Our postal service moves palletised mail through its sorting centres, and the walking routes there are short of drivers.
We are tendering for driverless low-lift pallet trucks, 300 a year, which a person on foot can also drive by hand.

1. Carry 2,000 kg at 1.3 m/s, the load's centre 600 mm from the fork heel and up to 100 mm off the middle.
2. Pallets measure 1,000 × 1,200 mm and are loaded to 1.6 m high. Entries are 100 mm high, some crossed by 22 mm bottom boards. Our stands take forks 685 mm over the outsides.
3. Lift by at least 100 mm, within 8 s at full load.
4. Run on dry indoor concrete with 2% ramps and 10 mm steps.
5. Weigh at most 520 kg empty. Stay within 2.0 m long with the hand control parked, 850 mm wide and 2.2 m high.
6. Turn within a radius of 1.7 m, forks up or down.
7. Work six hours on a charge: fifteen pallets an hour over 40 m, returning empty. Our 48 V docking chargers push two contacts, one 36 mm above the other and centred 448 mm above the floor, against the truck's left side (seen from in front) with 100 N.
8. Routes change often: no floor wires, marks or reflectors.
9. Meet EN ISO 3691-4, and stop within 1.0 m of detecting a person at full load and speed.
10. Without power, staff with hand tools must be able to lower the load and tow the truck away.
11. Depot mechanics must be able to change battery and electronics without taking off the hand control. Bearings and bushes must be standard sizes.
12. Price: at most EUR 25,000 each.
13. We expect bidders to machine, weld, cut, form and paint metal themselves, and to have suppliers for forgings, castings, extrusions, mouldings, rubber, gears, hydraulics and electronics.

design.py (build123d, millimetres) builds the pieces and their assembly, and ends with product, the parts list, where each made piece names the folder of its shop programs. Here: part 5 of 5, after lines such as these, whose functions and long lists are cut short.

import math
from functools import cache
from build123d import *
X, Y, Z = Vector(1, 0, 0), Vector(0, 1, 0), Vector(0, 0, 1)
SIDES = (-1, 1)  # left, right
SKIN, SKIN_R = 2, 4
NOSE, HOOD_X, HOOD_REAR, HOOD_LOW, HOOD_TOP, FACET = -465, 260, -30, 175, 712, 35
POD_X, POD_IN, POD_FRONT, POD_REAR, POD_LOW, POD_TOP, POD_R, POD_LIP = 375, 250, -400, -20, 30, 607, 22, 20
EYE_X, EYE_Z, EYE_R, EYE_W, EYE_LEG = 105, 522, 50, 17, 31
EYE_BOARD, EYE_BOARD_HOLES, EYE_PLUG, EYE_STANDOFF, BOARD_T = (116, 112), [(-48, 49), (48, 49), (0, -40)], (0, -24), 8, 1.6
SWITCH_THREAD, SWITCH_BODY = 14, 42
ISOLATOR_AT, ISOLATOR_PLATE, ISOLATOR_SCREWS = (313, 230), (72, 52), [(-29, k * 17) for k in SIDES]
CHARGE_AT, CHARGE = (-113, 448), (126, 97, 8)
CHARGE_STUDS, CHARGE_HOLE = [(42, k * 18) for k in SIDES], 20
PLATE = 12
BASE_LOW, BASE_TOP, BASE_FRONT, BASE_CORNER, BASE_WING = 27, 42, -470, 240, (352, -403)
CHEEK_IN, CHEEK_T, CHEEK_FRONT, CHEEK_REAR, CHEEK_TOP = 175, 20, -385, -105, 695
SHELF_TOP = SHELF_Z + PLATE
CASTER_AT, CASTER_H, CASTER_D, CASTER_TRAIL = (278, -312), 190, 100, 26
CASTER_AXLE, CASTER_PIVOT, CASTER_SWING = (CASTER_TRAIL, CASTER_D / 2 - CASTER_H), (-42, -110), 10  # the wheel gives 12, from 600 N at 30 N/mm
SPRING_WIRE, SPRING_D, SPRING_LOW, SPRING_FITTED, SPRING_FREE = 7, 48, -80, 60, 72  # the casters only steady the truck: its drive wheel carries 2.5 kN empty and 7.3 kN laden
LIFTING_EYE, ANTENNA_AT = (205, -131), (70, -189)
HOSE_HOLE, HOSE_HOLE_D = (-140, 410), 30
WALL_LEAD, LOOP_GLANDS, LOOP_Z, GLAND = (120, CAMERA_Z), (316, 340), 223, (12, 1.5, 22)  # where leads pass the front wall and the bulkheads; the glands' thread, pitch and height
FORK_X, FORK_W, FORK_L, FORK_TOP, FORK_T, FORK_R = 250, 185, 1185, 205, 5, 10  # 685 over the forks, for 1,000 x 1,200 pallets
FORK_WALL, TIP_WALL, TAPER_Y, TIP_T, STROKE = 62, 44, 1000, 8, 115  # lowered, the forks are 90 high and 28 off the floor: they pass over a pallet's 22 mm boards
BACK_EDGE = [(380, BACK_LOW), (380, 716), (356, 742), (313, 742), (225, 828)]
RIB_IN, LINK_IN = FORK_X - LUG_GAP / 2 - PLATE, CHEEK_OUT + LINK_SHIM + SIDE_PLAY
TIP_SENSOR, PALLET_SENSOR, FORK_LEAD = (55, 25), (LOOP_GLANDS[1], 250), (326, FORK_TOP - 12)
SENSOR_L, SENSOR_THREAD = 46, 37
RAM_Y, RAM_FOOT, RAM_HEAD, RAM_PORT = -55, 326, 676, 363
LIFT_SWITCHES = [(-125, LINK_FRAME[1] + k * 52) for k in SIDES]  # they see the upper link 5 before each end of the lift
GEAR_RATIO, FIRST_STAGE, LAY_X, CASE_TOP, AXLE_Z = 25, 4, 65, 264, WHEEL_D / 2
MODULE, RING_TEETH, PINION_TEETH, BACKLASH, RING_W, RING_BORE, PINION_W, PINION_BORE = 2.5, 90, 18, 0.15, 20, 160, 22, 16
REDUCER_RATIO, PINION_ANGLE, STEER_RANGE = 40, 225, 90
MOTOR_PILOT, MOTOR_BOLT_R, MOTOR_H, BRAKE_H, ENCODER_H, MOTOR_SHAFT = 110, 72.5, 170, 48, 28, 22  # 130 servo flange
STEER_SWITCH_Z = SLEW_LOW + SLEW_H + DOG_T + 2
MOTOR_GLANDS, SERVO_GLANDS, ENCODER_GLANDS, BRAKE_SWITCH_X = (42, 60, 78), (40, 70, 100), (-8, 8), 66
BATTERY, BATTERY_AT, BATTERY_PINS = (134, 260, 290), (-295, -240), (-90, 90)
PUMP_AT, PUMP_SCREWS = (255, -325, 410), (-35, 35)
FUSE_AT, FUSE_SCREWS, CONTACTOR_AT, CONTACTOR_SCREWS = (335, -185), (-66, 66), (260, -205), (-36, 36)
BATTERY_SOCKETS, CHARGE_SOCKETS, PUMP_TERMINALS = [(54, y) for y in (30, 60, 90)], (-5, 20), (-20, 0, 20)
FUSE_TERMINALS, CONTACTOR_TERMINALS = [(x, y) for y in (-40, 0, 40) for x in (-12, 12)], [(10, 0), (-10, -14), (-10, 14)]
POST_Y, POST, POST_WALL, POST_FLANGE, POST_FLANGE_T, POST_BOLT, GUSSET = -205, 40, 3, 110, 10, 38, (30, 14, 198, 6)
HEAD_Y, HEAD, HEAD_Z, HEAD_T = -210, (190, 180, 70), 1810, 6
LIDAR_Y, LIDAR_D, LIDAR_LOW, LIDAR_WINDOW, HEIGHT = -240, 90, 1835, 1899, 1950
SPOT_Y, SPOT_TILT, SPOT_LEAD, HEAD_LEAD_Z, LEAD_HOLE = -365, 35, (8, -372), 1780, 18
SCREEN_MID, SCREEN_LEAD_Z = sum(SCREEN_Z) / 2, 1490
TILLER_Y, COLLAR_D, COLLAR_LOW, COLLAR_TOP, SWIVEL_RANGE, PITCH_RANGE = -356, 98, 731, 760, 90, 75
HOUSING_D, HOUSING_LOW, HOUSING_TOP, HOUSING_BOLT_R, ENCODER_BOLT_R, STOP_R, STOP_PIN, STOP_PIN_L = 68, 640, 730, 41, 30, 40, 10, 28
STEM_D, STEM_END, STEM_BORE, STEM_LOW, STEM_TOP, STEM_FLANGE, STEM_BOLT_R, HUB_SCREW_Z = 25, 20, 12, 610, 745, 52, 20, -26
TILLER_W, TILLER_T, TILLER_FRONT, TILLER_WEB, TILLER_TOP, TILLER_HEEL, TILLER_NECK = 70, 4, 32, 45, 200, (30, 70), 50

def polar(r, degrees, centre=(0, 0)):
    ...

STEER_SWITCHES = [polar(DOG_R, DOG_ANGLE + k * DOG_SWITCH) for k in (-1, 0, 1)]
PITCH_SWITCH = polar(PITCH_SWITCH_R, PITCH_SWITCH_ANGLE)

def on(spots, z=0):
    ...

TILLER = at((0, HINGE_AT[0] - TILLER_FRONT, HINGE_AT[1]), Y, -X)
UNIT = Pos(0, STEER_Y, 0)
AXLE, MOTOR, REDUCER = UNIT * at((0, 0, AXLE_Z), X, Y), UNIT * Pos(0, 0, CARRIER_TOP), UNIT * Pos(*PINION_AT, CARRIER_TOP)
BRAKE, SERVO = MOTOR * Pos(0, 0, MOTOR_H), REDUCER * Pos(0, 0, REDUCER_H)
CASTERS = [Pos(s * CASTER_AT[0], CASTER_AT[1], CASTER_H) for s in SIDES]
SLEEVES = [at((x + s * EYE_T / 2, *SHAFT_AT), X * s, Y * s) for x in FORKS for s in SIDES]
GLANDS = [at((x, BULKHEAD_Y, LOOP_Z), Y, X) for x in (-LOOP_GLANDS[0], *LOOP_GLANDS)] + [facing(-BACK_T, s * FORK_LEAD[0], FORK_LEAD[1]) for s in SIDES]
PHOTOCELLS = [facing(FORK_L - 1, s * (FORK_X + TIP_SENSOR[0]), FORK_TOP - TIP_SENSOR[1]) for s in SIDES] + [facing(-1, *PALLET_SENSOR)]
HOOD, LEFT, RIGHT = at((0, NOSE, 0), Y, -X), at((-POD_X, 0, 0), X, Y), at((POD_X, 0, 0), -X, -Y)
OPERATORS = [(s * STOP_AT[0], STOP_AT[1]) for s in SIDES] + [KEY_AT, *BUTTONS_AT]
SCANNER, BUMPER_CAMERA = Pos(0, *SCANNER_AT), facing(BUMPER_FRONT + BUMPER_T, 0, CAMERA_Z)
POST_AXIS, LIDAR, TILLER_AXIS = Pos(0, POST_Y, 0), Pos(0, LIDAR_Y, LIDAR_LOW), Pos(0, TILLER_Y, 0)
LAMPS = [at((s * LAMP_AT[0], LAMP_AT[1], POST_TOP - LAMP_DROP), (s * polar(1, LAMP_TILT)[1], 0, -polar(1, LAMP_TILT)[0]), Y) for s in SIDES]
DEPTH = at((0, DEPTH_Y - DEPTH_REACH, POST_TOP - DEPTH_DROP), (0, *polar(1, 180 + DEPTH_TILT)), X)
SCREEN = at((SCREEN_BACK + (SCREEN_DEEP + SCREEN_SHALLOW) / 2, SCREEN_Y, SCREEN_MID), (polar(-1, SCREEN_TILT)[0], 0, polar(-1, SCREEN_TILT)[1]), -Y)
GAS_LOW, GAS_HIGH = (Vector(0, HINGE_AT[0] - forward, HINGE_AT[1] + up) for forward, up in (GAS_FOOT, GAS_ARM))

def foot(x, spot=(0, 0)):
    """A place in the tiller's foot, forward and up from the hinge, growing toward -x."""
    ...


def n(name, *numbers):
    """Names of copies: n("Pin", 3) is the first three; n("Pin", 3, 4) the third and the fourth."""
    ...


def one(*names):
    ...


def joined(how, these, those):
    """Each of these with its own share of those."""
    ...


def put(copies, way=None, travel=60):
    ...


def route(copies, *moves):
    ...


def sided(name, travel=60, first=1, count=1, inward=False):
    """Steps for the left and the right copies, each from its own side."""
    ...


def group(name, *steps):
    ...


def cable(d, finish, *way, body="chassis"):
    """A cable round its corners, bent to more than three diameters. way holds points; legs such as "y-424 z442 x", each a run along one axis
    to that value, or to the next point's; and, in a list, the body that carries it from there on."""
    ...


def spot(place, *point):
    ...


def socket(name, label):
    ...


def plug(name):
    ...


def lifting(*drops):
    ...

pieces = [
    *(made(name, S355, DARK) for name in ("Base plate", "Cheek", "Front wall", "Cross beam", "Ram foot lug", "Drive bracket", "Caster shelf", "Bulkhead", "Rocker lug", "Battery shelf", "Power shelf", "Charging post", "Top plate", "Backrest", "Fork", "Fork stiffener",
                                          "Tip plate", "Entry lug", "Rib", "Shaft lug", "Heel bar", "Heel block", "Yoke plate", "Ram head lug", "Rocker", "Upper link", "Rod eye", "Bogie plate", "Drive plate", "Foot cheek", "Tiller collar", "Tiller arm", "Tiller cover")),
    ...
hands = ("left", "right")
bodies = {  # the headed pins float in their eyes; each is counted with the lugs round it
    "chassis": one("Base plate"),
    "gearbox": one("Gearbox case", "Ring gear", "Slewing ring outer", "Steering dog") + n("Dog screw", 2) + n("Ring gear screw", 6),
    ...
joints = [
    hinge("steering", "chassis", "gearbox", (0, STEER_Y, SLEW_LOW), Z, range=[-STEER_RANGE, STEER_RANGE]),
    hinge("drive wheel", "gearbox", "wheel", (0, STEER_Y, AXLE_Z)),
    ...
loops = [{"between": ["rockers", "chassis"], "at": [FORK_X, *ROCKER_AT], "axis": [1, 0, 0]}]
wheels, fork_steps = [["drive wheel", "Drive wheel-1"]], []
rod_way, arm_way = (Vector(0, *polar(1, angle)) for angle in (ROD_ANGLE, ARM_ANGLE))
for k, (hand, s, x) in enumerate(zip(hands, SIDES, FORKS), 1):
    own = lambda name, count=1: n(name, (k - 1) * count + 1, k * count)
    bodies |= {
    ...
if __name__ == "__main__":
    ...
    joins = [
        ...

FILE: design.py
        *(j for name in ("Drive bracket", "Caster shelf", "Bulkhead") for j in joined("weld", n(name, 2), n("Cheek", 2))), *joined("weld", n("Bulkhead", 2), n("Caster shelf", 2)),
        *(j for these in (n("Cheek", 2), n("Bulkhead", 2), n("Rocker lug", 4)) for j in joined("weld", these, one("Battery shelf", "Power shelf"))), *(j for those in ("Bulkhead", "Caster shelf") for j in joined("weld", n("Rocker lug", 4), n(those, 2))),
        *joined("weld", n("Fork", 2) + n("Fork stiffener", 4) + n("Rib", 2) + n("Shaft lug", 2) + n("Ram head lug", 2) + one("Heel bar") + n("Heel block", 2), one("Backrest")),
        *joined("weld", n("Rib", 2) + n("Ram head lug", 2), one("Yoke plate")), *joined("weld", n("Rib", 2), one("Heel bar")), *joined("weld", n("Heel block", 2), n("Shaft lug", 2)),
        *(j for these in (n("Fork stiffener", 4), n("Tip plate", 2), n("Entry lug", 4)) for j in joined("weld", these, n("Fork", 2))), *joined("weld", n("Rod eye", 2), n("Push rod", 2)),
        *joined("weld", n("Hood stay", 2), n("Cheek", 2)), ["Charging post-1", "Battery shelf-1", "weld"], *joined("weld", n("Ball corner", 2), one("Left pod", "Right pod")),
        *joined("weld", one("Post flange", "Head plate", "Screen bracket") + n("Post gusset", 4), one("Post")), *joined("weld", n("Post gusset", 4), one("Post flange")), *joined("weld", n("Cover tab", 5, 8), one("Head plate")),
        *joined("weld", n("Foot cheek", 2), one("Tiller collar")), *(j for cheek in n("Foot cheek", 2) for j in joined("weld", n("Foot wall", 2), [cheek])), ["Tiller back-1", "Tiller arm-1", "weld"], ["Switch lug-1", "Foot wall-2", "weld"],
        *joined("press", n("Shaft bush", 4), ["Shaft lug-1", "Rib-1", "Rib-2", "Shaft lug-2"]), *joined("press", n("Arm bush", 4), n("Fork stiffener", 4)), *joined("press", n("Rocker bush", 4), n("Rocker", 2)),
        *joined("press", n("Link bush", 4), n("Upper link", 2)), *joined("press", n("Rod bush", 2), n("Rod eye", 2)), *joined("press", n("Bogie bush", 4), n("Bogie plate", 4)),
        *joined("press", n("Roll pin", 6), n("Roller arm", 2)), *joined("press", n("Roll pin", 6), [*n("Arm pin", 2), "Lever pin-1", *n("Arm pin", 3, 4), "Lever pin-2"]),
        *(j for i in (0, 1) for j in joined("press", n("Roller axle", 4), n("Bogie plate", 4)[i::2])), *joined("press", n("Roller bearing inner", 8), n("Roller axle", 4)), *joined("press", n("Roller bearing outer", 8), n("Load roller", 4)),  # the inner rings are a push fit between shims
        *joined("press", n("Drive dowel", 2), n("Drive bracket", 2)), *joined("press", n("Steering stop", 2), one("Drive plate")),
        *joined("press", one("Brake disc", "Gearbox input"), one("Traction rotor")), ["Steering rotor-1", "Steering reducer input-1", "press"],
        *joined("press", n("Controller standoff", 6), one("Electronics plate")), *joined("press", n("Panel nut", 4) + n("Eye standoff", 6), one("Hood")), *joined("press", n("Hood nut", 2), one("Scanner bracket")),
        *joined("press", n("Cable grommet", 2), one("Electronics plate")), *joined("press", n("Cheek grommet", 2), n("Cheek", 2)), ["Hose grommet-1", "Cheek-2", "press"],  # grommets hold by an inner lip
        *joined("press", n("Lead bush", 4), one("Post")), ["Lead bush-5", "Screen back-1", "press"], *joined("press", n("Wall grommet", 2), one("Front wall")),
        *joined("glue", n("Eye lens", 2), one("Face panel")), ["Contact edge-1", "Base plate-1", "glue"], ["Friction ring-1", "Tiller housing-1", "glue"],
        *joined("press", n("Tiller bearing outer", 2) + n("Swivel stop", 2, 3), one("Tiller housing")), *joined("press", n("Tiller bearing inner", 2), one("Tiller stem")), ["Swivel stop-1", "Tiller collar-1", "press"],  # the stem is a push fit in its bearings, held by shoulder and circlip
        *(j for cheek in n("Foot cheek", 2) for j in joined("press", n("Stop bar", 2), [cheek])), *joined("press", n("Hinge bush", 2), one("Tiller arm")),
        *joined("snap", n("Circlip", 10) + one("Stem circlip", "Hinge circlip"), n("Pivot pin", 4) + n("Clevis pin", 2) + n("Frame link pin", 2) + n("Fork link pin", 2) + one("Tiller stem", "Hinge pin")),
        *joined("snap", n("Bogie circlip", 2) + n("Entry circlip", 2), n("Bogie pin", 2) + n("Entry pin", 2)), *joined("snap", n("Gas spring circlip", 2), one("Gas spring foot pin", "Gas spring arm pin")),
    ]
    modules = one("Computer", "Network switch", "Safety relay", "Converter", "Traction drive", "Steering drive", "Voice alarm")
    screen_in = SCREEN.z_axis.direction
    order = [
        *(group(f"{name}-{k}", put(f"{name}-{k}"), put(f"{name} nut-{k}", way, 40)) for name, ways in (("Photocell", (Y, Y, Y)), ("Inductive switch", (X, X, -Z, -Z, -Z, X))) for k, way in enumerate(ways, 1)),
        group("ram foot", put("Cross beam-1"), put(n("Ram foot lug", 2), Z)), group("ram head", put("Yoke plate-1"), put(n("Ram head lug", 2), Y)),  # each is reamed in line before it is welded into its frame
        put("Base plate-1"), put(n("Cheek", 2), Z), put("Front wall-1", -Y), put("@ram foot", Y, 80), *sided("Drive bracket", inward=True), *sided("Caster shelf"), *sided("Bulkhead"),
        put(n("Rocker lug", 4), Y), put("Battery shelf-1", -X), put("Power shelf-1", X), put("Charging post-1", Z), put("Bumper-1", Z), put(n("Cover tab", 4), Z, 30),
        *sided("Hood stay"), *sided("Cheek grommet", 25), put("Hose grommet-1", X, 25), put(n("Wall grommet", 2), -Y, 15), put(n("Lead gland", 3), Y, 15),
        put(n("Drive dowel", 2), Z, 40),
        *(put([f"{part}-{k}" for part in ("Caster plate", "Caster fork", "Caster arm", "Suspension spring", "Caster wheel")], -Z, CASTER_H) for k in (1, 2)), put(n("Caster screw", 8), -Z, CASTER_H),
        put("Contact edge-1", -Y, 20), put("Bumper camera-1", Y, 20), put(n("Bumper screw", 4), -Y, 20), put("Bumper lid-1", -Y, 100), put(n("Bumper lid screw", 2), -Y, 15), put(n("@Inductive switch", 2), -X, 40),
        put(one("Pump manifold", "Oil tank", "Pump motor", "Lowering valve"), X, 200), put(n("Pump screw", 2), -X, 50), put(one("Main fuse", "Main contactor"), Z), put(n("Shelf screw", 4), Z),
        *fork_steps, *(group(f"sleeve {k}", put(f"Shaft sleeve-{k}"), put(f"Sleeve shim-{k}", sleeve.z_axis.direction, 20)) for k, sleeve in enumerate(SLEEVES, 1)),
        group("fork frame", put("Backrest-1"), put(n("Rib", 2), -Y), put(n("Shaft lug", 2), -Y), put("Heel bar-1", -Z), put(n("Heel block", 2), -Y), put("@ram head", -Y, 100), put("@left fork", Y), put("@right fork", Y),
              *sided("Shaft bush", 15), *sided("Shaft bush", 15, 3), *sided("Arm bush", 25), *sided("Arm bush", 25, 3), route(n("@Photocell", 2), -Y * 15, -Z * 80), put(n("Entry roller", 2), -Z),
              *(route(f"Entry pin-{k}", X * s * 54, -Z * 40) for k, s in enumerate(SIDES, 1)), *sided("Entry circlip", 10, inward=True),
              *(route(f"@sleeve {k}", sleeve.z_axis.direction * -16, -Y * 100) for k, sleeve in enumerate(SLEEVES, 1)),
              route(one("Lift cylinder barrel", "Lift cylinder rod"), -Z * 110, -Y * 120), put(n("Pivot shim", 4, 5), Z), put("Pivot pin-2", X, 70), put("Pivot shim-6", -X, 15), put("Circlip-2", -X, 10),
              put("@left linkage", -Z, 150), put("@right linkage", -Z, 150), put(n("Arm shim", 4), -Z, 40), *sided("Arm pin", 80), *sided("Arm pin", 80, 3), put(n("Roll pin", 2) + n("Roll pin", 4, 5), arm_way, 55),
              put("@left bogie", -Z, 80), put("@right bogie", -Z, 80), put(n("Bogie shim", 4), -Z, 40), *sided("Bogie pin", 160), *sided("Bogie circlip", 10, inward=True),
              put("Cross shaft-1", X, 640), *sided("Shaft collar", 25), put(n("Shaft collar screw", 2), Z, 15), put(n("Lead gland", 4, 5), -Y, 15), put("@Photocell-3", -Y, 15)),
        put("@fork frame", Y, 300), put(n("Pivot shim", 2), -Y, 50), put("Pivot pin-1", X, 70), put("Pivot shim-3", -X, 15), put("Circlip-1", -X, 10),
        route(n("Pivot shim", 7, 8) + n("Pivot shim", 10, 11), -Z * 60, Y * 400), *sided("Pivot pin", 70, 3),
        *(route(name, -X * s * 12, -Z * 60, Y * 400) for k, s in enumerate(SIDES, 3) for name in (f"Pivot shim-{3 * k}", f"Circlip-{k}")),
        group("gearbox", put(one("Gearbox case", "Gearbox input", "Gearbox layshaft", "Gearbox output")), put("Drive wheel-1", -X, 100), put(n("Wheel bolt", 6), -X), put("Ring gear-1", Z),
              put(one("Slewing ring inner", "Slewing ring outer"), Z), put("Steering dog-1", Z), put(n("Dog screw", 2) + n("Ring gear screw", 6), Z, 70)),
        group("steering gear", put(one("Steering reducer case", "Steering reducer input", "Steering reducer output")), put("Pinion-1", -Z, 30), put("Pinion washer-1", -Z, 10), put("Pinion screw-1", -Z, 25)),
        group("drive unit", put("Drive plate-1"), put(n("Steering stop", 2), Z, 50), put("@gearbox", -Z), put(n("Slewing ring screw", 8), Z, 40), put(n("@Inductive switch", 3, 5), Z, 40),
              put(one("Traction stator", "Traction rotor"), Z, 100), put(n("Motor screw", 4), Z, 40), put(one("Brake", "Brake disc"), Z, 80), put(n("Brake screw", 3), Z), put("Motor encoder-1", Z, 30), put(n("Motor encoder screw", 2), Z, 15),
              put("@steering gear", Z, 110), put(n("Reducer screw", 4), Z, 25), put(one("Steering stator", "Steering rotor"), Z, 40), put(n("Servo screw", 4), Z, 20)),
        put("@drive unit", Z, 720), put(n("Drive plate screw", 4), Z, 60),
        put("@left link", -Y, 300), put("@right link", -Y, 300), put(n("Link shim", 8)[::2], -Y, 350), *sided("Frame link pin", 45), *sided("Fork link pin", 40),
        put(n("Link shim", 8)[1::4], X, 12), put(n("Link shim", 8)[3::4], -X, 12), *sided("Circlip", 10, 7, inward=True), *sided("Circlip", 10, 9, inward=True),
        group("electronics", put("Electronics plate-1"), put(n("Controller standoff", 6), Y, 20), put(n("Cable grommet", 2), -Y, 10), put(modules[:4], -Y), put(modules[4:], Y), put(n("Module screw", 8), -Y, 15), put(n("Module screw", 9, 14), Y, 15),
              put("Controller board-1", -Y, 20), put(n("Board screw", 6), -Y, 10)),
        group("scanner", put("Scanner bracket-1"), put("Obstacle scanner-1", -Z), put(n("Scanner screw", 4), Z, 15), put(n("Hood nut", 2), Y, 10)),
        group("tiller foot", put("Tiller collar-1"), put(n("Foot cheek", 2), Z), put("Foot wall-1", -Y), put("Foot wall-2", Y), put("Switch lug-1", Z, 100), put("Swivel stop-1", -Z, 30), put(n("Stop bar", 2), X, 90)),
        group("top plate", put("Top plate-1"), put("Tiller housing-1", Z, 80), put(n("Tiller housing screw", 4), Z, 40), put(n("Swivel stop", 2, 3), Z, 30), put("Friction ring-1", Z, 15),
              *(put([f"Tiller bearing inner-{k}", f"Tiller bearing outer-{k}"], Z * s, 20) for k, s in enumerate(SIDES, 1)),
              put("Tiller stem-1", Z, 130), put("Stem circlip-1", -Z, 30), put(one("Tiller encoder", "Tiller encoder hub"), -Z, 30), put(n("Tiller encoder screw", 2), -Z, 35), put("Hub screw-1", -Y, 10)),
        put("@top plate", Z, 120), put(n("Top plate screw", 6), Z, 35),
        group("left pod", put("Left pod-1"), put("Ball corner-1", (-1, -1, 1), 20), put("Stop guard-1", Z), put(["Stop button-1", "Key switch-1"] + n("Push button", 2), Z), put(["Switch nut-1"] + n("Switch nut", 3, 5), -Z)),
        group("right pod", put("Right pod-1"), put("Ball corner-2", (1, -1, 1), 20), put("Stop guard-2", Z), put("Stop button-2", Z), put("Switch nut-2", -Z), put("Isolator plate-1", -Y, 10),
              put(n("Isolator plate screw", 2), -Y, 15), put(n("Isolator plate nut", 2), Y, 15), put("Isolator switch-1", -Y), put("Switch nut-6", Y)),
        group("face", put("Face panel-1"), put(n("Eye lens", 2), -Y, 10)),
        group("hood", put("Hood-1"), put(n("Panel nut", 4), Y, 10), put(n("Eye standoff", 6), -Y, 15), put(n("Eye board", 2), Y, 20), put(n("Board screw", 7, 12), Y, 10), put("@face", -Y, 10), put(n("Panel screw", 4), -Y, 15)),
        put("Hood lid-1", Z, 80), put(n("Lifting eye", 2) + n("Antenna", 2), Z, 30), put("@tiller foot", Z, 30), put(n("Collar screw", 4), Z, 150), route("@Inductive switch-6", -X * 9, Z * 120),
        group("lidar", put("Levelling plate-1"), put(one("Lidar base", "Lidar window"), Z, 20), put(n("Lidar screw", 3), -Z, 15)),
        group("screen", put("Screen housing-1"), put("Screen-1", -screen_in, 40), put(n("Screen screw", 4), screen_in, 10)),
        group("post", put("Post flange-1"), put("Post-1", Z), put(n("Post gusset", 4), Z), put("Head plate-1", Z), put(n("Cover tab", 5, 8), Z), put("Screen bracket-1", -Y, 20), put(n("Lead bush", 2), X, 10), put("Lead bush-3", -X, 10), put("Lead bush-4", -Y, 10),
              put(n("Lamp bracket", 2) + one("Camera bracket"), -Z), put(n("Bracket screw", 6), -Z, 70), put("Spot lamp-1", Z), put("Spot lamp screw-1", -Z, 15), put(n("Marker lamp", 2) + one("Depth camera"), -Z),
              put(n("Tilt screw", 2), -Y, 15), put(n("Tilt screw", 3, 4), Y, 15), *sided("Tilt screw", 15, 5),
              put(n("Levelling spacer", 4), Z, 20), put("@lidar", Z), put(n("Levelling screw", 4), Z, 35), put("Head cover-1", Z, 150), put(n("Head cover screw", 2), -Y, 15), put(n("Head cover screw", 3, 4), Y, 15),
              put("Screen back-1", X, 20), put("Lead bush-5", -X, 10), put(n("Screen back screw", 2), X, 12), put("@screen", X, 80), put(n("Screen housing screw", 2), -Z, 10), put(n("Screen housing screw", 3, 4), Z, 10)),
        put("@post", Z, 30), route(n("Post screw", 2), Z * 70, -X * 400), route(n("Post screw", 3, 4), Z * 70, X * 400),
        group("tiller", put("Tiller arm-1"), put("Tiller back-1", Y, 20), *sided("Hinge bush", 10), put("Gas spring-1", -Z, 220), put(n("Gas spring spacer", 2), Z, 70), put("Gas spring arm pin-1", X, 80), put("Gas spring circlip-2", -X, 10),
              put("Tiller cover-1", -Y, 20), put(n("Tiller cover screw", 4), -Y, 10), put(one("Tiller head", "Belly button", "Horn bar") + n("Butterfly", 2), Z, 40), *sided("Tiller head screw", 15, count=2)),
        route("@tiller", -Y * 6, Z * 100), put("Hinge pin-1", -X, 100), put("Hinge circlip-1", X, 10),
        put(n("Gas spring foot spacer", 2), (0, *polar(1, 162)), 70), put("Gas spring foot pin-1", X, 95), put("Gas spring circlip-1", -X, 10),
        # What is serviced goes in last, and so comes out with post and tiller in place.
        put("@electronics", -Y, 100), put("@scanner", -Y, 100), put(n("Electronics plate screw", 4), -Y, 25),
        route("Battery-1", Z * 10, -X * 200), put("Battery strap-1", -X, 200), put(n("Strap screw", 4), -X, 25), put("Charging backing-1", -X, 20), put(n("Backing screw", 3), -X, 20),
        put("@left pod", -X, 200), put("@right pod", X, 200), *sided("Pod screw", 15, count=2), *sided("Pod top screw", 15), put("Charging plate-1", -X, 20), put(n("Charging plate screw", 4), -X, 20),
        put("@hood", -Y, 450), put(n("Hood screw", 2), -Y, 15), *sided("Hood screw", 15, 3), put("Drive guard-1", -Z, 300), put(n("Guard screw", 4), Y, 15),
    ]
    RED, NEGATIVE, MOTOR_LEAD, SIGNAL, SAFETY, DATA = (f"{colour} plastic" for colour in ("red", "black", "orange", "grey", "yellow", "blue"))
    fuse = [spot(Pos(*FUSE_AT, SHELF_TOP), *p) for p in [*on(FUSE_TERMINALS, 44), (-28, 20, 20)]]
    contactor = [spot(Pos(*CONTACTOR_AT, SHELF_TOP), *p) for p in [*on(CONTACTOR_TERMINALS, 66), (0, 35, 30)]]
    battery = [spot(Pos(*BATTERY_AT, SHELF_TOP), *p) for p in [*on(BATTERY_SOCKETS, BATTERY[2] + 10), *((x, BATTERY[1] / 2 + 6, 90) for x in CHARGE_SOCKETS)]]
    pump = [spot(Pos(*PUMP_AT), *p) for p in [*((x, 55, 95) for x in PUMP_TERMINALS), (80, 0, 30), (35, 70, 0)]]
    operator = lambda k, x=0, z=-SWITCH_BODY: spot(Pos(*OPERATORS[k], POD_TOP + 2 * (k < 2)), x, 0, z)
    isolator = lambda x, deep: Vector(ISOLATOR_AT[0] + x, POD_FRONT - SKIN + deep, ISOLATOR_AT[1])
    stem = lambda x, z=STEM_LOW: Vector(x, TILLER_Y, z)
    lane = lambda x, y, z=CHEEK_TOP - 5: Vector(x, POST_Y + y, z)  # in the post
    wall = lambda s: Vector(s * WALL_LEAD[0], CHEEK_FRONT + PLATE + 6, WALL_LEAD[1])
    gland = lambda k, z=GLAND[2]: spot(GLANDS[k], 0, 0, z)
    loop = lambda k, end, low: [gland(k), gland(k, 40), (end.X, -180, low), (end.X, -140, low), ["forks"], end - Y * 28, end]  # between two grips, with slack for the whole lift
    fork_lead = lambda k, s: [*loop(k, gland(3 + k), FORK_LEAD[1] - STROKE + 25), (s * FORK_LEAD[0], FORK_L - 130, FORK_LEAD[1]), *(spot(PHOTOCELLS[k], 0, 0, SENSOR_L + run) for run in (23, 0))]
    marker = lambda k, s: [lane(s * 9, 9, 1600), lane(s * 9, 0, HEAD_LEAD_Z - 30), lane(s * 9, 0, HEAD_LEAD_Z), lane(s * 45, 0, HEAD_LEAD_Z), spot(LAMPS[k], 0, 0, -37), spot(LAMPS[k], 0, 0, -28)]
    # 48 V, 125 A: battery, main fuse, main contactor; on to the pump (35 A; 16 mm2) and the traction drive (50 A, 120 A peak; 16 mm2), whose fused link feeds the steering drive (12 A, 36 A peak; 2 x 4 mm2).
    # 48 V, 50 A: charging plate to the battery's charge relay (10 mm2). 48 V, 15 A: auxiliary fuse, isolator, converter (2 x 1.5 mm2).
    # 48 V, 3 A: converter to the traction drive's key input. It keeps both drives' logic and encoders alive, and precharges their capacitors before the contactor closes.
    # 24 V, 8 A: converter to controller board (3 A fuse), safety relay (2.4 A with its coils) and network switch, which feeds lidar, scanner and screen. 12 V, 5 A: converter to computer, which feeds both cameras.
    # Traction drive: traction motor (3 x 16 mm2) and its encoder (5 V). Steering drive: steering motor (4 x 1.5 mm2), its encoder, the centre switch and both end switches.
    # Safety relay: reads both stop buttons, contact edge, scanner, key, start, reset, belly button, tiller switch, the contactor's mirror contact, the brake's switch and the second output of both motors' encoders.
    #   It alone feeds, each on two channels, the brake's coil (1 A), the main contactor's coil, the drives' torque-off, the pump's start contactor (0.3 A) and the lowering valve (0.6 A); the traction drive only asks for the brake.
    #   A stop button, the edge or the key at off drops all five, so that the brake closes and the forks stand; only the reset button arms it again.
    #   It arms only if the brake's switch reports closed while the coil is off, and checks this at every standstill: with the hand release latched, the truck doesn't drive.
    #   A scanner trip drops pump and valve, and brake and torque once the drives have braked, or at once if the speed doesn't fall; the contactor stays shut.
    #   It selects the scanner's field by wheel speed, direction and steering angle: 1.0 m up to 1.3 m/s (0.55 to brake, 0.25 to react), 0.3 m up to 0.3 m/s, and the docking field only on the controller's request and up to 0.1 m/s.
    #   Forks first, or steered more than 20 degrees, it allows 0.3 m/s. Any overspeed is a stop.
    #   With the key at manual the scanner is muted, and the truck runs only while the tiller is in its driving range and the belly button is free.
    # Controller board: asks the safety relay for lifting, lowering and docking, and reads mode, start, stop and field from it; switches eyes, lamps and alarm;
    #   CAN to computer, drives, battery, tiller head and tiller encoder, with a TVS array at each of these plugs. Its plugs latch, and those of supply and safety relay fit nowhere else.
    # Only the battery, charging, traction and pump supplies and the traction motor's phases are single cores; every other cable carries its own return.
    # No lead crosses the scanner's slot or a caster's bay. Each leaves its socket straight for 30, in its plug.
    # The leads of hood, pods and charging plate have a loop, to draw the cover off and unplug it. The ties that hold the harness to the frame are left out
    cables = [
        cable(12, "black rubber", pump[4], (PUMP_AT[0] + 35, *HOSE_HOLE), (140, *HOSE_HOLE), ["barrel"], (110, RAM_Y, RAM_PORT), (45, RAM_Y, RAM_PORT)),  # thermoplastic hose DN6, 20 MPa, G1/4
        *(cable(8, MOTOR_LEAD, socket("traction", phase), "z x", spot(MOTOR, 0, -80, z)) for phase, z in zip("UVW", MOTOR_GLANDS)),  # traction motor
        cable(9, RED, battery[0], "z588 y-284 z648 x240 z588 x z332 y", fuse[1]),  # battery plus to the main fuse
        cable(9, NEGATIVE, battery[1], "z609 y-237 x219 z357 x y", fuse[5]),  # battery minus to the negative bar
        cable(9, RED, fuse[0], "z355", contactor[0] + Z * 33, contactor[0]),  # main fuse to contactor
        cable(8, RED, contactor[2], "z360 x304 z440 x208 y-416 z492 x z440 y", socket("traction", "plus")),  # contactor to traction drive
        cable(8, NEGATIVE, fuse[4], "z440 y-372 x244 y-424 x y", socket("traction", "minus")),  # traction drive minus
        cable(8, RED, contactor[1], "z359 y-163 z444 x306 y x", pump[0]),  # contactor to pump
        cable(8, NEGATIVE, fuse[3], "z337 x y-113 z464 y", pump[2]),  # pump minus
        cable(7, RED, spot(LEFT * Pos(*CHARGE_AT), *CHARGE_STUDS[1], 10), "x y-25 z", battery[4]),  # charging plus
        cable(7, NEGATIVE, spot(LEFT * Pos(*CHARGE_AT), *CHARGE_STUDS[0], 10), "x y-25 z", battery[3]),  # charging minus
        cable(8, MOTOR_LEAD, socket("steering", "motor"), "z400 x-92 z x-148 y-264 x", spot(SERVO, 0, 40, SERVO_GLANDS[0])),  # steering motor
        cable(10, NEGATIVE, *(socket(name, "48 V link") - Z * drop for name, drop in (("traction", 0), ("traction", 62), ("steering", 62), ("steering", 0)))),  # 48 V link to the steering drive
        cable(4, SIGNAL, socket("steering", "encoder"), "z440 x-36 y-300 x y-268 z", spot(SERVO, 0, 40, SERVO_GLANDS[1])),  # steering encoder
        cable(4, SAFETY, socket("safety", "brake"), "z440 y-440 x28 y-376 z504 y-348 x z", spot(BRAKE, 0, -67, 24)),  # brake coil
        cable(4, SAFETY, socket("safety", "brake switch"), "z440 y-304 z x", spot(BRAKE, BRAKE_SWITCH_X, -22, 24)),  # brake release switch
        cable(4, SAFETY, socket("safety", "wheel speed"), "z440 x-16 y-384 x-44 z412 y-320 x z", spot(BRAKE, ENCODER_GLANDS[0], -30, BRAKE_H + 16)),  # wheel speed and direction
        cable(4, SAFETY, socket("safety", "steering angle"), "z444 x-60 y-384 z416 y-268 z x", spot(SERVO, 0, 40, SERVO_GLANDS[2])),  # steering angle
        cable(4, SIGNAL, socket("traction", "encoder"), "z652 y-296 z x", spot(BRAKE, ENCODER_GLANDS[1], -30, BRAKE_H + 16)),  # traction encoder
        cable(5, SAFETY, socket("traction", "signal link"), "z664 y-408 x y", socket("steering", "signal link")),  # logic supply, CAN and torque-off link to the steering drive
        cable(4, SIGNAL, socket("steering", "left end"), "z424 x y", spot(UNIT, *STEER_SWITCHES[0], STEER_SWITCH_Z + SENSOR_L)),  # steering left end switch
        cable(4, SIGNAL, socket("steering", "centre"), "z456 y-404 x-76 y-364 z380 x y", spot(UNIT, *STEER_SWITCHES[1], STEER_SWITCH_Z + SENSOR_L)),  # steering centre switch
        cable(4, SIGNAL, socket("steering", "right end"), "z456 y-348 z420 x-164 y x", spot(UNIT, *STEER_SWITCHES[2], STEER_SWITCH_Z + SENSOR_L)),  # steering right end switch
        cable(6, SIGNAL, plug("tiller head"), "y-440 z632 x-44 y z588 x", stem(-2), ["tiller foot"], stem(-2, COLLAR_TOP + 15), (-8, -331, 800), (-16, -333, 838), ["tiller"], (-18, TILLER_Y, 890), spot(TILLER, 18, TILLER_TOP - 26, 42)),  # tiller head, with a bow at the hinge

        cable(4, SAFETY, socket("safety", "tiller"), "z252 y-440 x-52 y-400 z460 y x", stem(3.2), ["tiller foot"], stem(3.2, COLLAR_TOP + 15), (9, -331, 800), (16, -333, 838), ["tiller"], (18, TILLER_Y, 890), spot(TILLER, -18, TILLER_TOP - 26, 42)),  # belly button and tiller switch
        cable(3, NEGATIVE, spot(foot(TILLER_W / 2 - TILLER_T - 2 - SENSOR_L, PITCH_SWITCH)), "x-28", (-27, -338, 850), ["tiller"], (-26, TILLER_Y, 890), spot(TILLER, 26, TILLER_TOP - 26, 42), body="tiller foot"),  # tiller switch
        cable(4, SIGNAL, plug("tiller encoder"), "y-432 z y-292 x", spot(TILLER_AXIS, 0, 42, HOUSING_LOW - 12)),  # tiller encoder
        cable(4, SAFETY, socket("safety", "torque off"), "z444 y-440 z652 y x", socket("traction", "torque off")),  # torque-off to the traction drive, and its brake request back
        cable(5, SAFETY, socket("safety", "controller"), "z252 y-448 x z", plug("safety")),  # requests and state, between safety relay and controller
        cable(4, SIGNAL, plug("drives"), "y-432 x96 z652 y x", socket("traction", "CAN")),  # CAN to the drives
        cable(6, DATA, socket("network", "lidar"), "z440 y-364 x-164 z664 y x", lane(0, 9), lane(0, 9, 1816), lane(0, 48, 1816), (0, POST_Y + 48, LIDAR_LOW + 20), spot(LIDAR, 0, 52, 20)),  # navigation lidar, power over Ethernet
        cable(6, DATA, socket("network", "screen"), "z456 x-156 y x-64 z628 x", lane(-5, 0), lane(-5, 0, SCREEN_LEAD_Z), lane(81.5, 0, SCREEN_LEAD_Z)),  # screen, power over Ethernet
        cable(5, NEGATIVE, socket("computer", "depth camera"), "z444 x-80 y-368 x-44 y-296 z592 y x", lane(-6, -10), lane(-3, -9, HEAD_LEAD_Z + 2), lane(-3, -50, HEAD_LEAD_Z + 2), spot(DEPTH, -10, 0, -45), spot(DEPTH, -10, 0, -26)),  # depth camera, USB
        cable(7, NEGATIVE, fuse[6], "x228 z352 y-264 x360 y-380 z y-332 x", isolator(0, SWITCH_BODY)),  # auxiliary fuse to isolator
        cable(7, NEGATIVE, isolator(-10, 34), "x256 y-316 x208 y z292 y-456 z244 x56 y x", socket("converter", "48 V in")),  # isolator to converter
        cable(5, NEGATIVE, socket("converter", "controller"), "z468 y-448 x64 z x", plug("supply")),  # 24 V to the controller
        cable(5, NEGATIVE, socket("converter", "48 V out"), "z248 x200 z492 y z656 y-400 x y", socket("traction", "key")),  # logic supply and precharge
        cable(5, NEGATIVE, socket("converter", "safety"), "z440 y-448 x y", socket("safety", "supply")),  # 24 V to the safety relay
        cable(5, NEGATIVE, socket("converter", "network"), "z456 y-444 x104 y x", socket("network", "supply")),  # 24 V to the network switch
        cable(5, NEGATIVE, socket("converter", "computer"), "z448 y-448 x120 y x", socket("computer", "supply")),  # 12 V to the computer
        cable(4, SIGNAL, plug("computer"), "y-432 z476 y-400.6 x y-444 z448 y", socket("computer", "CAN")),  # CAN to the computer
        cable(5, DATA, socket("network", "computer"), "z440 y-448 x-184 y x", socket("computer", "network")),  # Ethernet to the computer
        cable(5, DATA, socket("network", "scanner"), "z436 y-440 z252 y-400 x72 y z", spot(SCANNER, 38, -10, -30)),  # obstacle scanner, power over Ethernet
        cable(5, SAFETY, socket("safety", "scanner"), "z252 y-448 z288 y-400 x116 y-448 z252 y z", spot(SCANNER, 38, 10, -30)),  # scanner safety outputs and field set
        cable(5, NEGATIVE, socket("computer", "bumper camera"), "z444 y-448 x-128 y-384 x-168 y-348 z x", wall(-1), "y", spot(BUMPER_CAMERA, -56, 0, -20)),  # bumper camera, USB
        cable(4, SAFETY, socket("safety", "edge"), "z440 y-352 x z", wall(1), "y-440 z", (WALL_LEAD[0], BASE_FRONT, 34)),  # contact edge
        cable(4, SAFETY, socket("safety", "left stop"), "z444 y-444 z568 x-224 y-168 x-252 y x-224 z604 x-252 z", operator(0, 10, -34)),  # left stop button
        cable(4, SAFETY, socket("safety", "right stop"), "z252 x108 y-440 z288 y-404 z464 x208 z548 y-176 x y", operator(1)),  # right stop button
        cable(4, SAFETY, socket("safety", "contactor"), "z252 x60 y-448 x172 z280 x200 z236 y-376 z264 y-148 z316 x z", contactor[3]),  # contactor coil and mirror contact
        cable(4, SIGNAL, socket("safety", "pump"), "z252 y-440 z280 y-396 x200 z484 y-268 x228 y-240 x y", pump[1]),  # pump start contactor
        cable(4, SIGNAL, socket("safety", "valve"), "z248 y-440 x200 y-384 z464 x y", pump[3]),  # lowering valve
        cable(4, SIGNAL, plug("left eye"), "y-432 z468 y-404 x-4 y-452 z320 x y-424 z", (-EYE_X, NOSE + EYE_STANDOFF + BOARD_T, EYE_Z + EYE_PLUG[1])),  # left eye
        cable(4, SIGNAL, plug("right eye"), "y-432 z460 y-460 z432 y-424 z392 y-452 z300 x132 z436 y-424 z464 x z", (EYE_X, NOSE + EYE_STANDOFF + BOARD_T, EYE_Z + EYE_PLUG[1])),  # right eye
        cable(4, SIGNAL, plug("alarm"), "y-432 x60 z440 y x92 z280 x", socket("alarm", "supply")),  # voice alarm
        cable(4, NEGATIVE, plug("left marker"), "y-432 z672 x-40 y x", lane(-9, 9), *marker(0, -1)),  # left marker lamp
        cable(4, NEGATIVE, plug("right marker"), "y-440 z672 y x", lane(9, 9), *marker(1, 1)),  # right marker lamp
        cable(4, NEGATIVE, plug("spot"), "y-444 x108 y-416 z672 y x", lane(6, -10), lane(4, -10, HEAD_LEAD_Z), lane(4, -50, HEAD_LEAD_Z), (SPOT_LEAD[0], -310, 1793), (*SPOT_LEAD, 1793), (*SPOT_LEAD, HEAD_Z)),  # spot lamp
        cable(4, SIGNAL, plug("battery"), "y-432 z620 y-404 x-212 z592 y x", battery[2]),  # battery CAN
        cable(5, SIGNAL, socket("safety", "key and reset"), "z244 x-196 z x-232 y-76 x-288 y", operator(2, 10, -30)),  # key switch, and on to start and reset
        cable(4, SIGNAL, operator(2, -10, -30), "x-357 y", operator(3, -10, -30)),  # start button
        cable(4, SIGNAL, operator(3, 10, -30), "x-303 y", operator(4, 10, -30)),  # reset button
        cable(4, SIGNAL, plug("lowered"), "y-436 z y-368 x128 y", (LINK_IN - 1.5 - SENSOR_L, *LIFT_SWITCHES[0])),  # forks lowered
        cable(4, SIGNAL, plug("raised"), "y-432 x164 z620 y x128 z", (LINK_IN - 1.5 - SENSOR_L, *LIFT_SWITCHES[1])),  # forks raised
        cable(4, SIGNAL, plug("left tip"), "y-432 z620 y-396 x-204 z y-300 x", gland(0, -20), *fork_lead(0, -1)),  # left fork tip
        cable(4, SIGNAL, plug("right tip"), "y-432 z556 x216 y-400.6 z y-356 x", gland(1, -20), *fork_lead(1, 1)),  # right fork tip
        cable(4, SIGNAL, plug("pallet"), "y-432 z564 x216 y-392 z252 x z", gland(2, -20), *loop(2, spot(PHOTOCELLS[2], 0, 0, SENSOR_L), 150)),  # pallet sensor
        cable(3, NEGATIVE, socket("network", "left antenna"), "z612 x y-428 z672 y", (-ANTENNA_AT[0], ANTENNA_AT[1], HOOD_TOP - 19)),  # left antenna
        cable(3, NEGATIVE, socket("network", "right antenna"), "z464 y z672 x", (ANTENNA_AT[0], ANTENNA_AT[1], HOOD_TOP - 19)),  # right antenna
    ]
    product = {
        "name": "Driverless low-lift pallet truck, 2 t",
        "yearly": 300,
        "pieces": {name: entry for piece in pieces for name, entry in piece.items()},
        "bodies": bodies, "joins": joins, "joints": joints, "loops": loops, "order": order, "cables": cables,
        "stops": [
            *({"joint": f"{hand} suspension", "at": end, "between": [f"Caster arm-{k}", f"Caster fork-{k}"]} for k, hand in enumerate(hands, 1) for end in (0, CASTER_SWING)),
            {"joint": "tiller swivel", "at": -SWIVEL_RANGE, "between": ["Swivel stop-1", "Swivel stop-2"]}, {"joint": "tiller swivel", "at": SWIVEL_RANGE, "between": ["Swivel stop-1", "Swivel stop-3"]},
            {"joint": "tiller pitch", "at": 0, "between": ["Tiller arm-1", "Stop bar-1"]}, {"joint": "tiller pitch", "at": PITCH_RANGE, "between": ["Tiller cover-1", "Stop bar-2"]},
        ],
        "couples": [
            {"follows": "pinion", "drive": "steering", "ratio": -RING_TEETH / PINION_TEETH, "between": one("Pinion", "Ring gear")},
            {"follows": "steering rotor", "drive": "pinion", "ratio": REDUCER_RATIO, "between": one("Steering reducer input", "Steering reducer output"), "unit": True},
            {"follows": "layshaft", "drive": "drive wheel", "ratio": -GEAR_RATIO / FIRST_STAGE, "between": one("Gearbox layshaft", "Gearbox output"), "unit": True},
            {"follows": "traction rotor", "drive": "layshaft", "ratio": -FIRST_STAGE, "between": one("Gearbox input", "Gearbox layshaft"), "unit": True},
        ],
        "springs": [{"copy": f"Suspension spring-{k}", "from": [f"{hand} caster arm", list(spot(c, 0, 0, SPRING_LOW))], "to": [f"{hand} caster", list(spot(c, 0, 0, SPRING_LOW + SPRING_FITTED))]} for k, hand, c in zip((1, 2), hands, CASTERS)]
        + [{"copy": "Gas spring-1", "from": ["tiller foot", list(GAS_LOW)], "to": ["tiller", list(GAS_HIGH)]}],
        "rolls": {"along": [0, -1, 0], "wheels": wheels, "driven_by": "drive wheel"},
        "drives": [
            {"joint": "drive wheel", "by": one("Traction stator", "Traction rotor"), "rated": 110, "peak": 320, "speed": 710, "brake": True, "with": "steering"},  # 1.3 m/s
            {"joint": "steering", "by": one("Steering stator", "Steering rotor"), "rated": 200, "peak": 300, "speed": 90},
            {"joint": "lift", "by": one("Lift cylinder barrel", "Lift cylinder rod"), "rated": 27000, "peak": 31000, "speed": 20, "brake": True},  # 14 and 16 MPa on the 50 bore; its brake is the power unit's check valve
        ],
        "tools": [{"on": "Fork-2", "at": [0, 600, FORK_TOP], "payload_kg": 2000}],  # the load centre lies between the forks, which share it
        "carries": [{"on": n("Fork", 2), "newtons": 19620}],
        "show": [
            *lifting(0, 8, 20, 40, 70, STROKE), {"move": {"drive wheel": -330}, "seconds": 1.2}, *lifting(STROKE, 70, 40, 20, 8, 0), {"light": True, "move": {"drive wheel": 0}, "seconds": 1.2},
            {"move": {"steering": 90, "tiller swivel": 45, "tiller pitch": 45}, "seconds": 1}, {"move": {"steering": 0, "tiller swivel": 0, "tiller pitch": 0}, "seconds": 1},
        ],
        "spec": {"grams": 460000, "volts": 48, "run_hours": 6, "size": [2 * BACK_EDGE[0][0], FORK_L - BASE_FRONT + 8, HEIGHT],  # the length is without the tiller
                 "loads": [{"joint": "tiller pitch", "newtons": 400}, {"joint": "tiller swivel", "newtons": 400}]},
    }
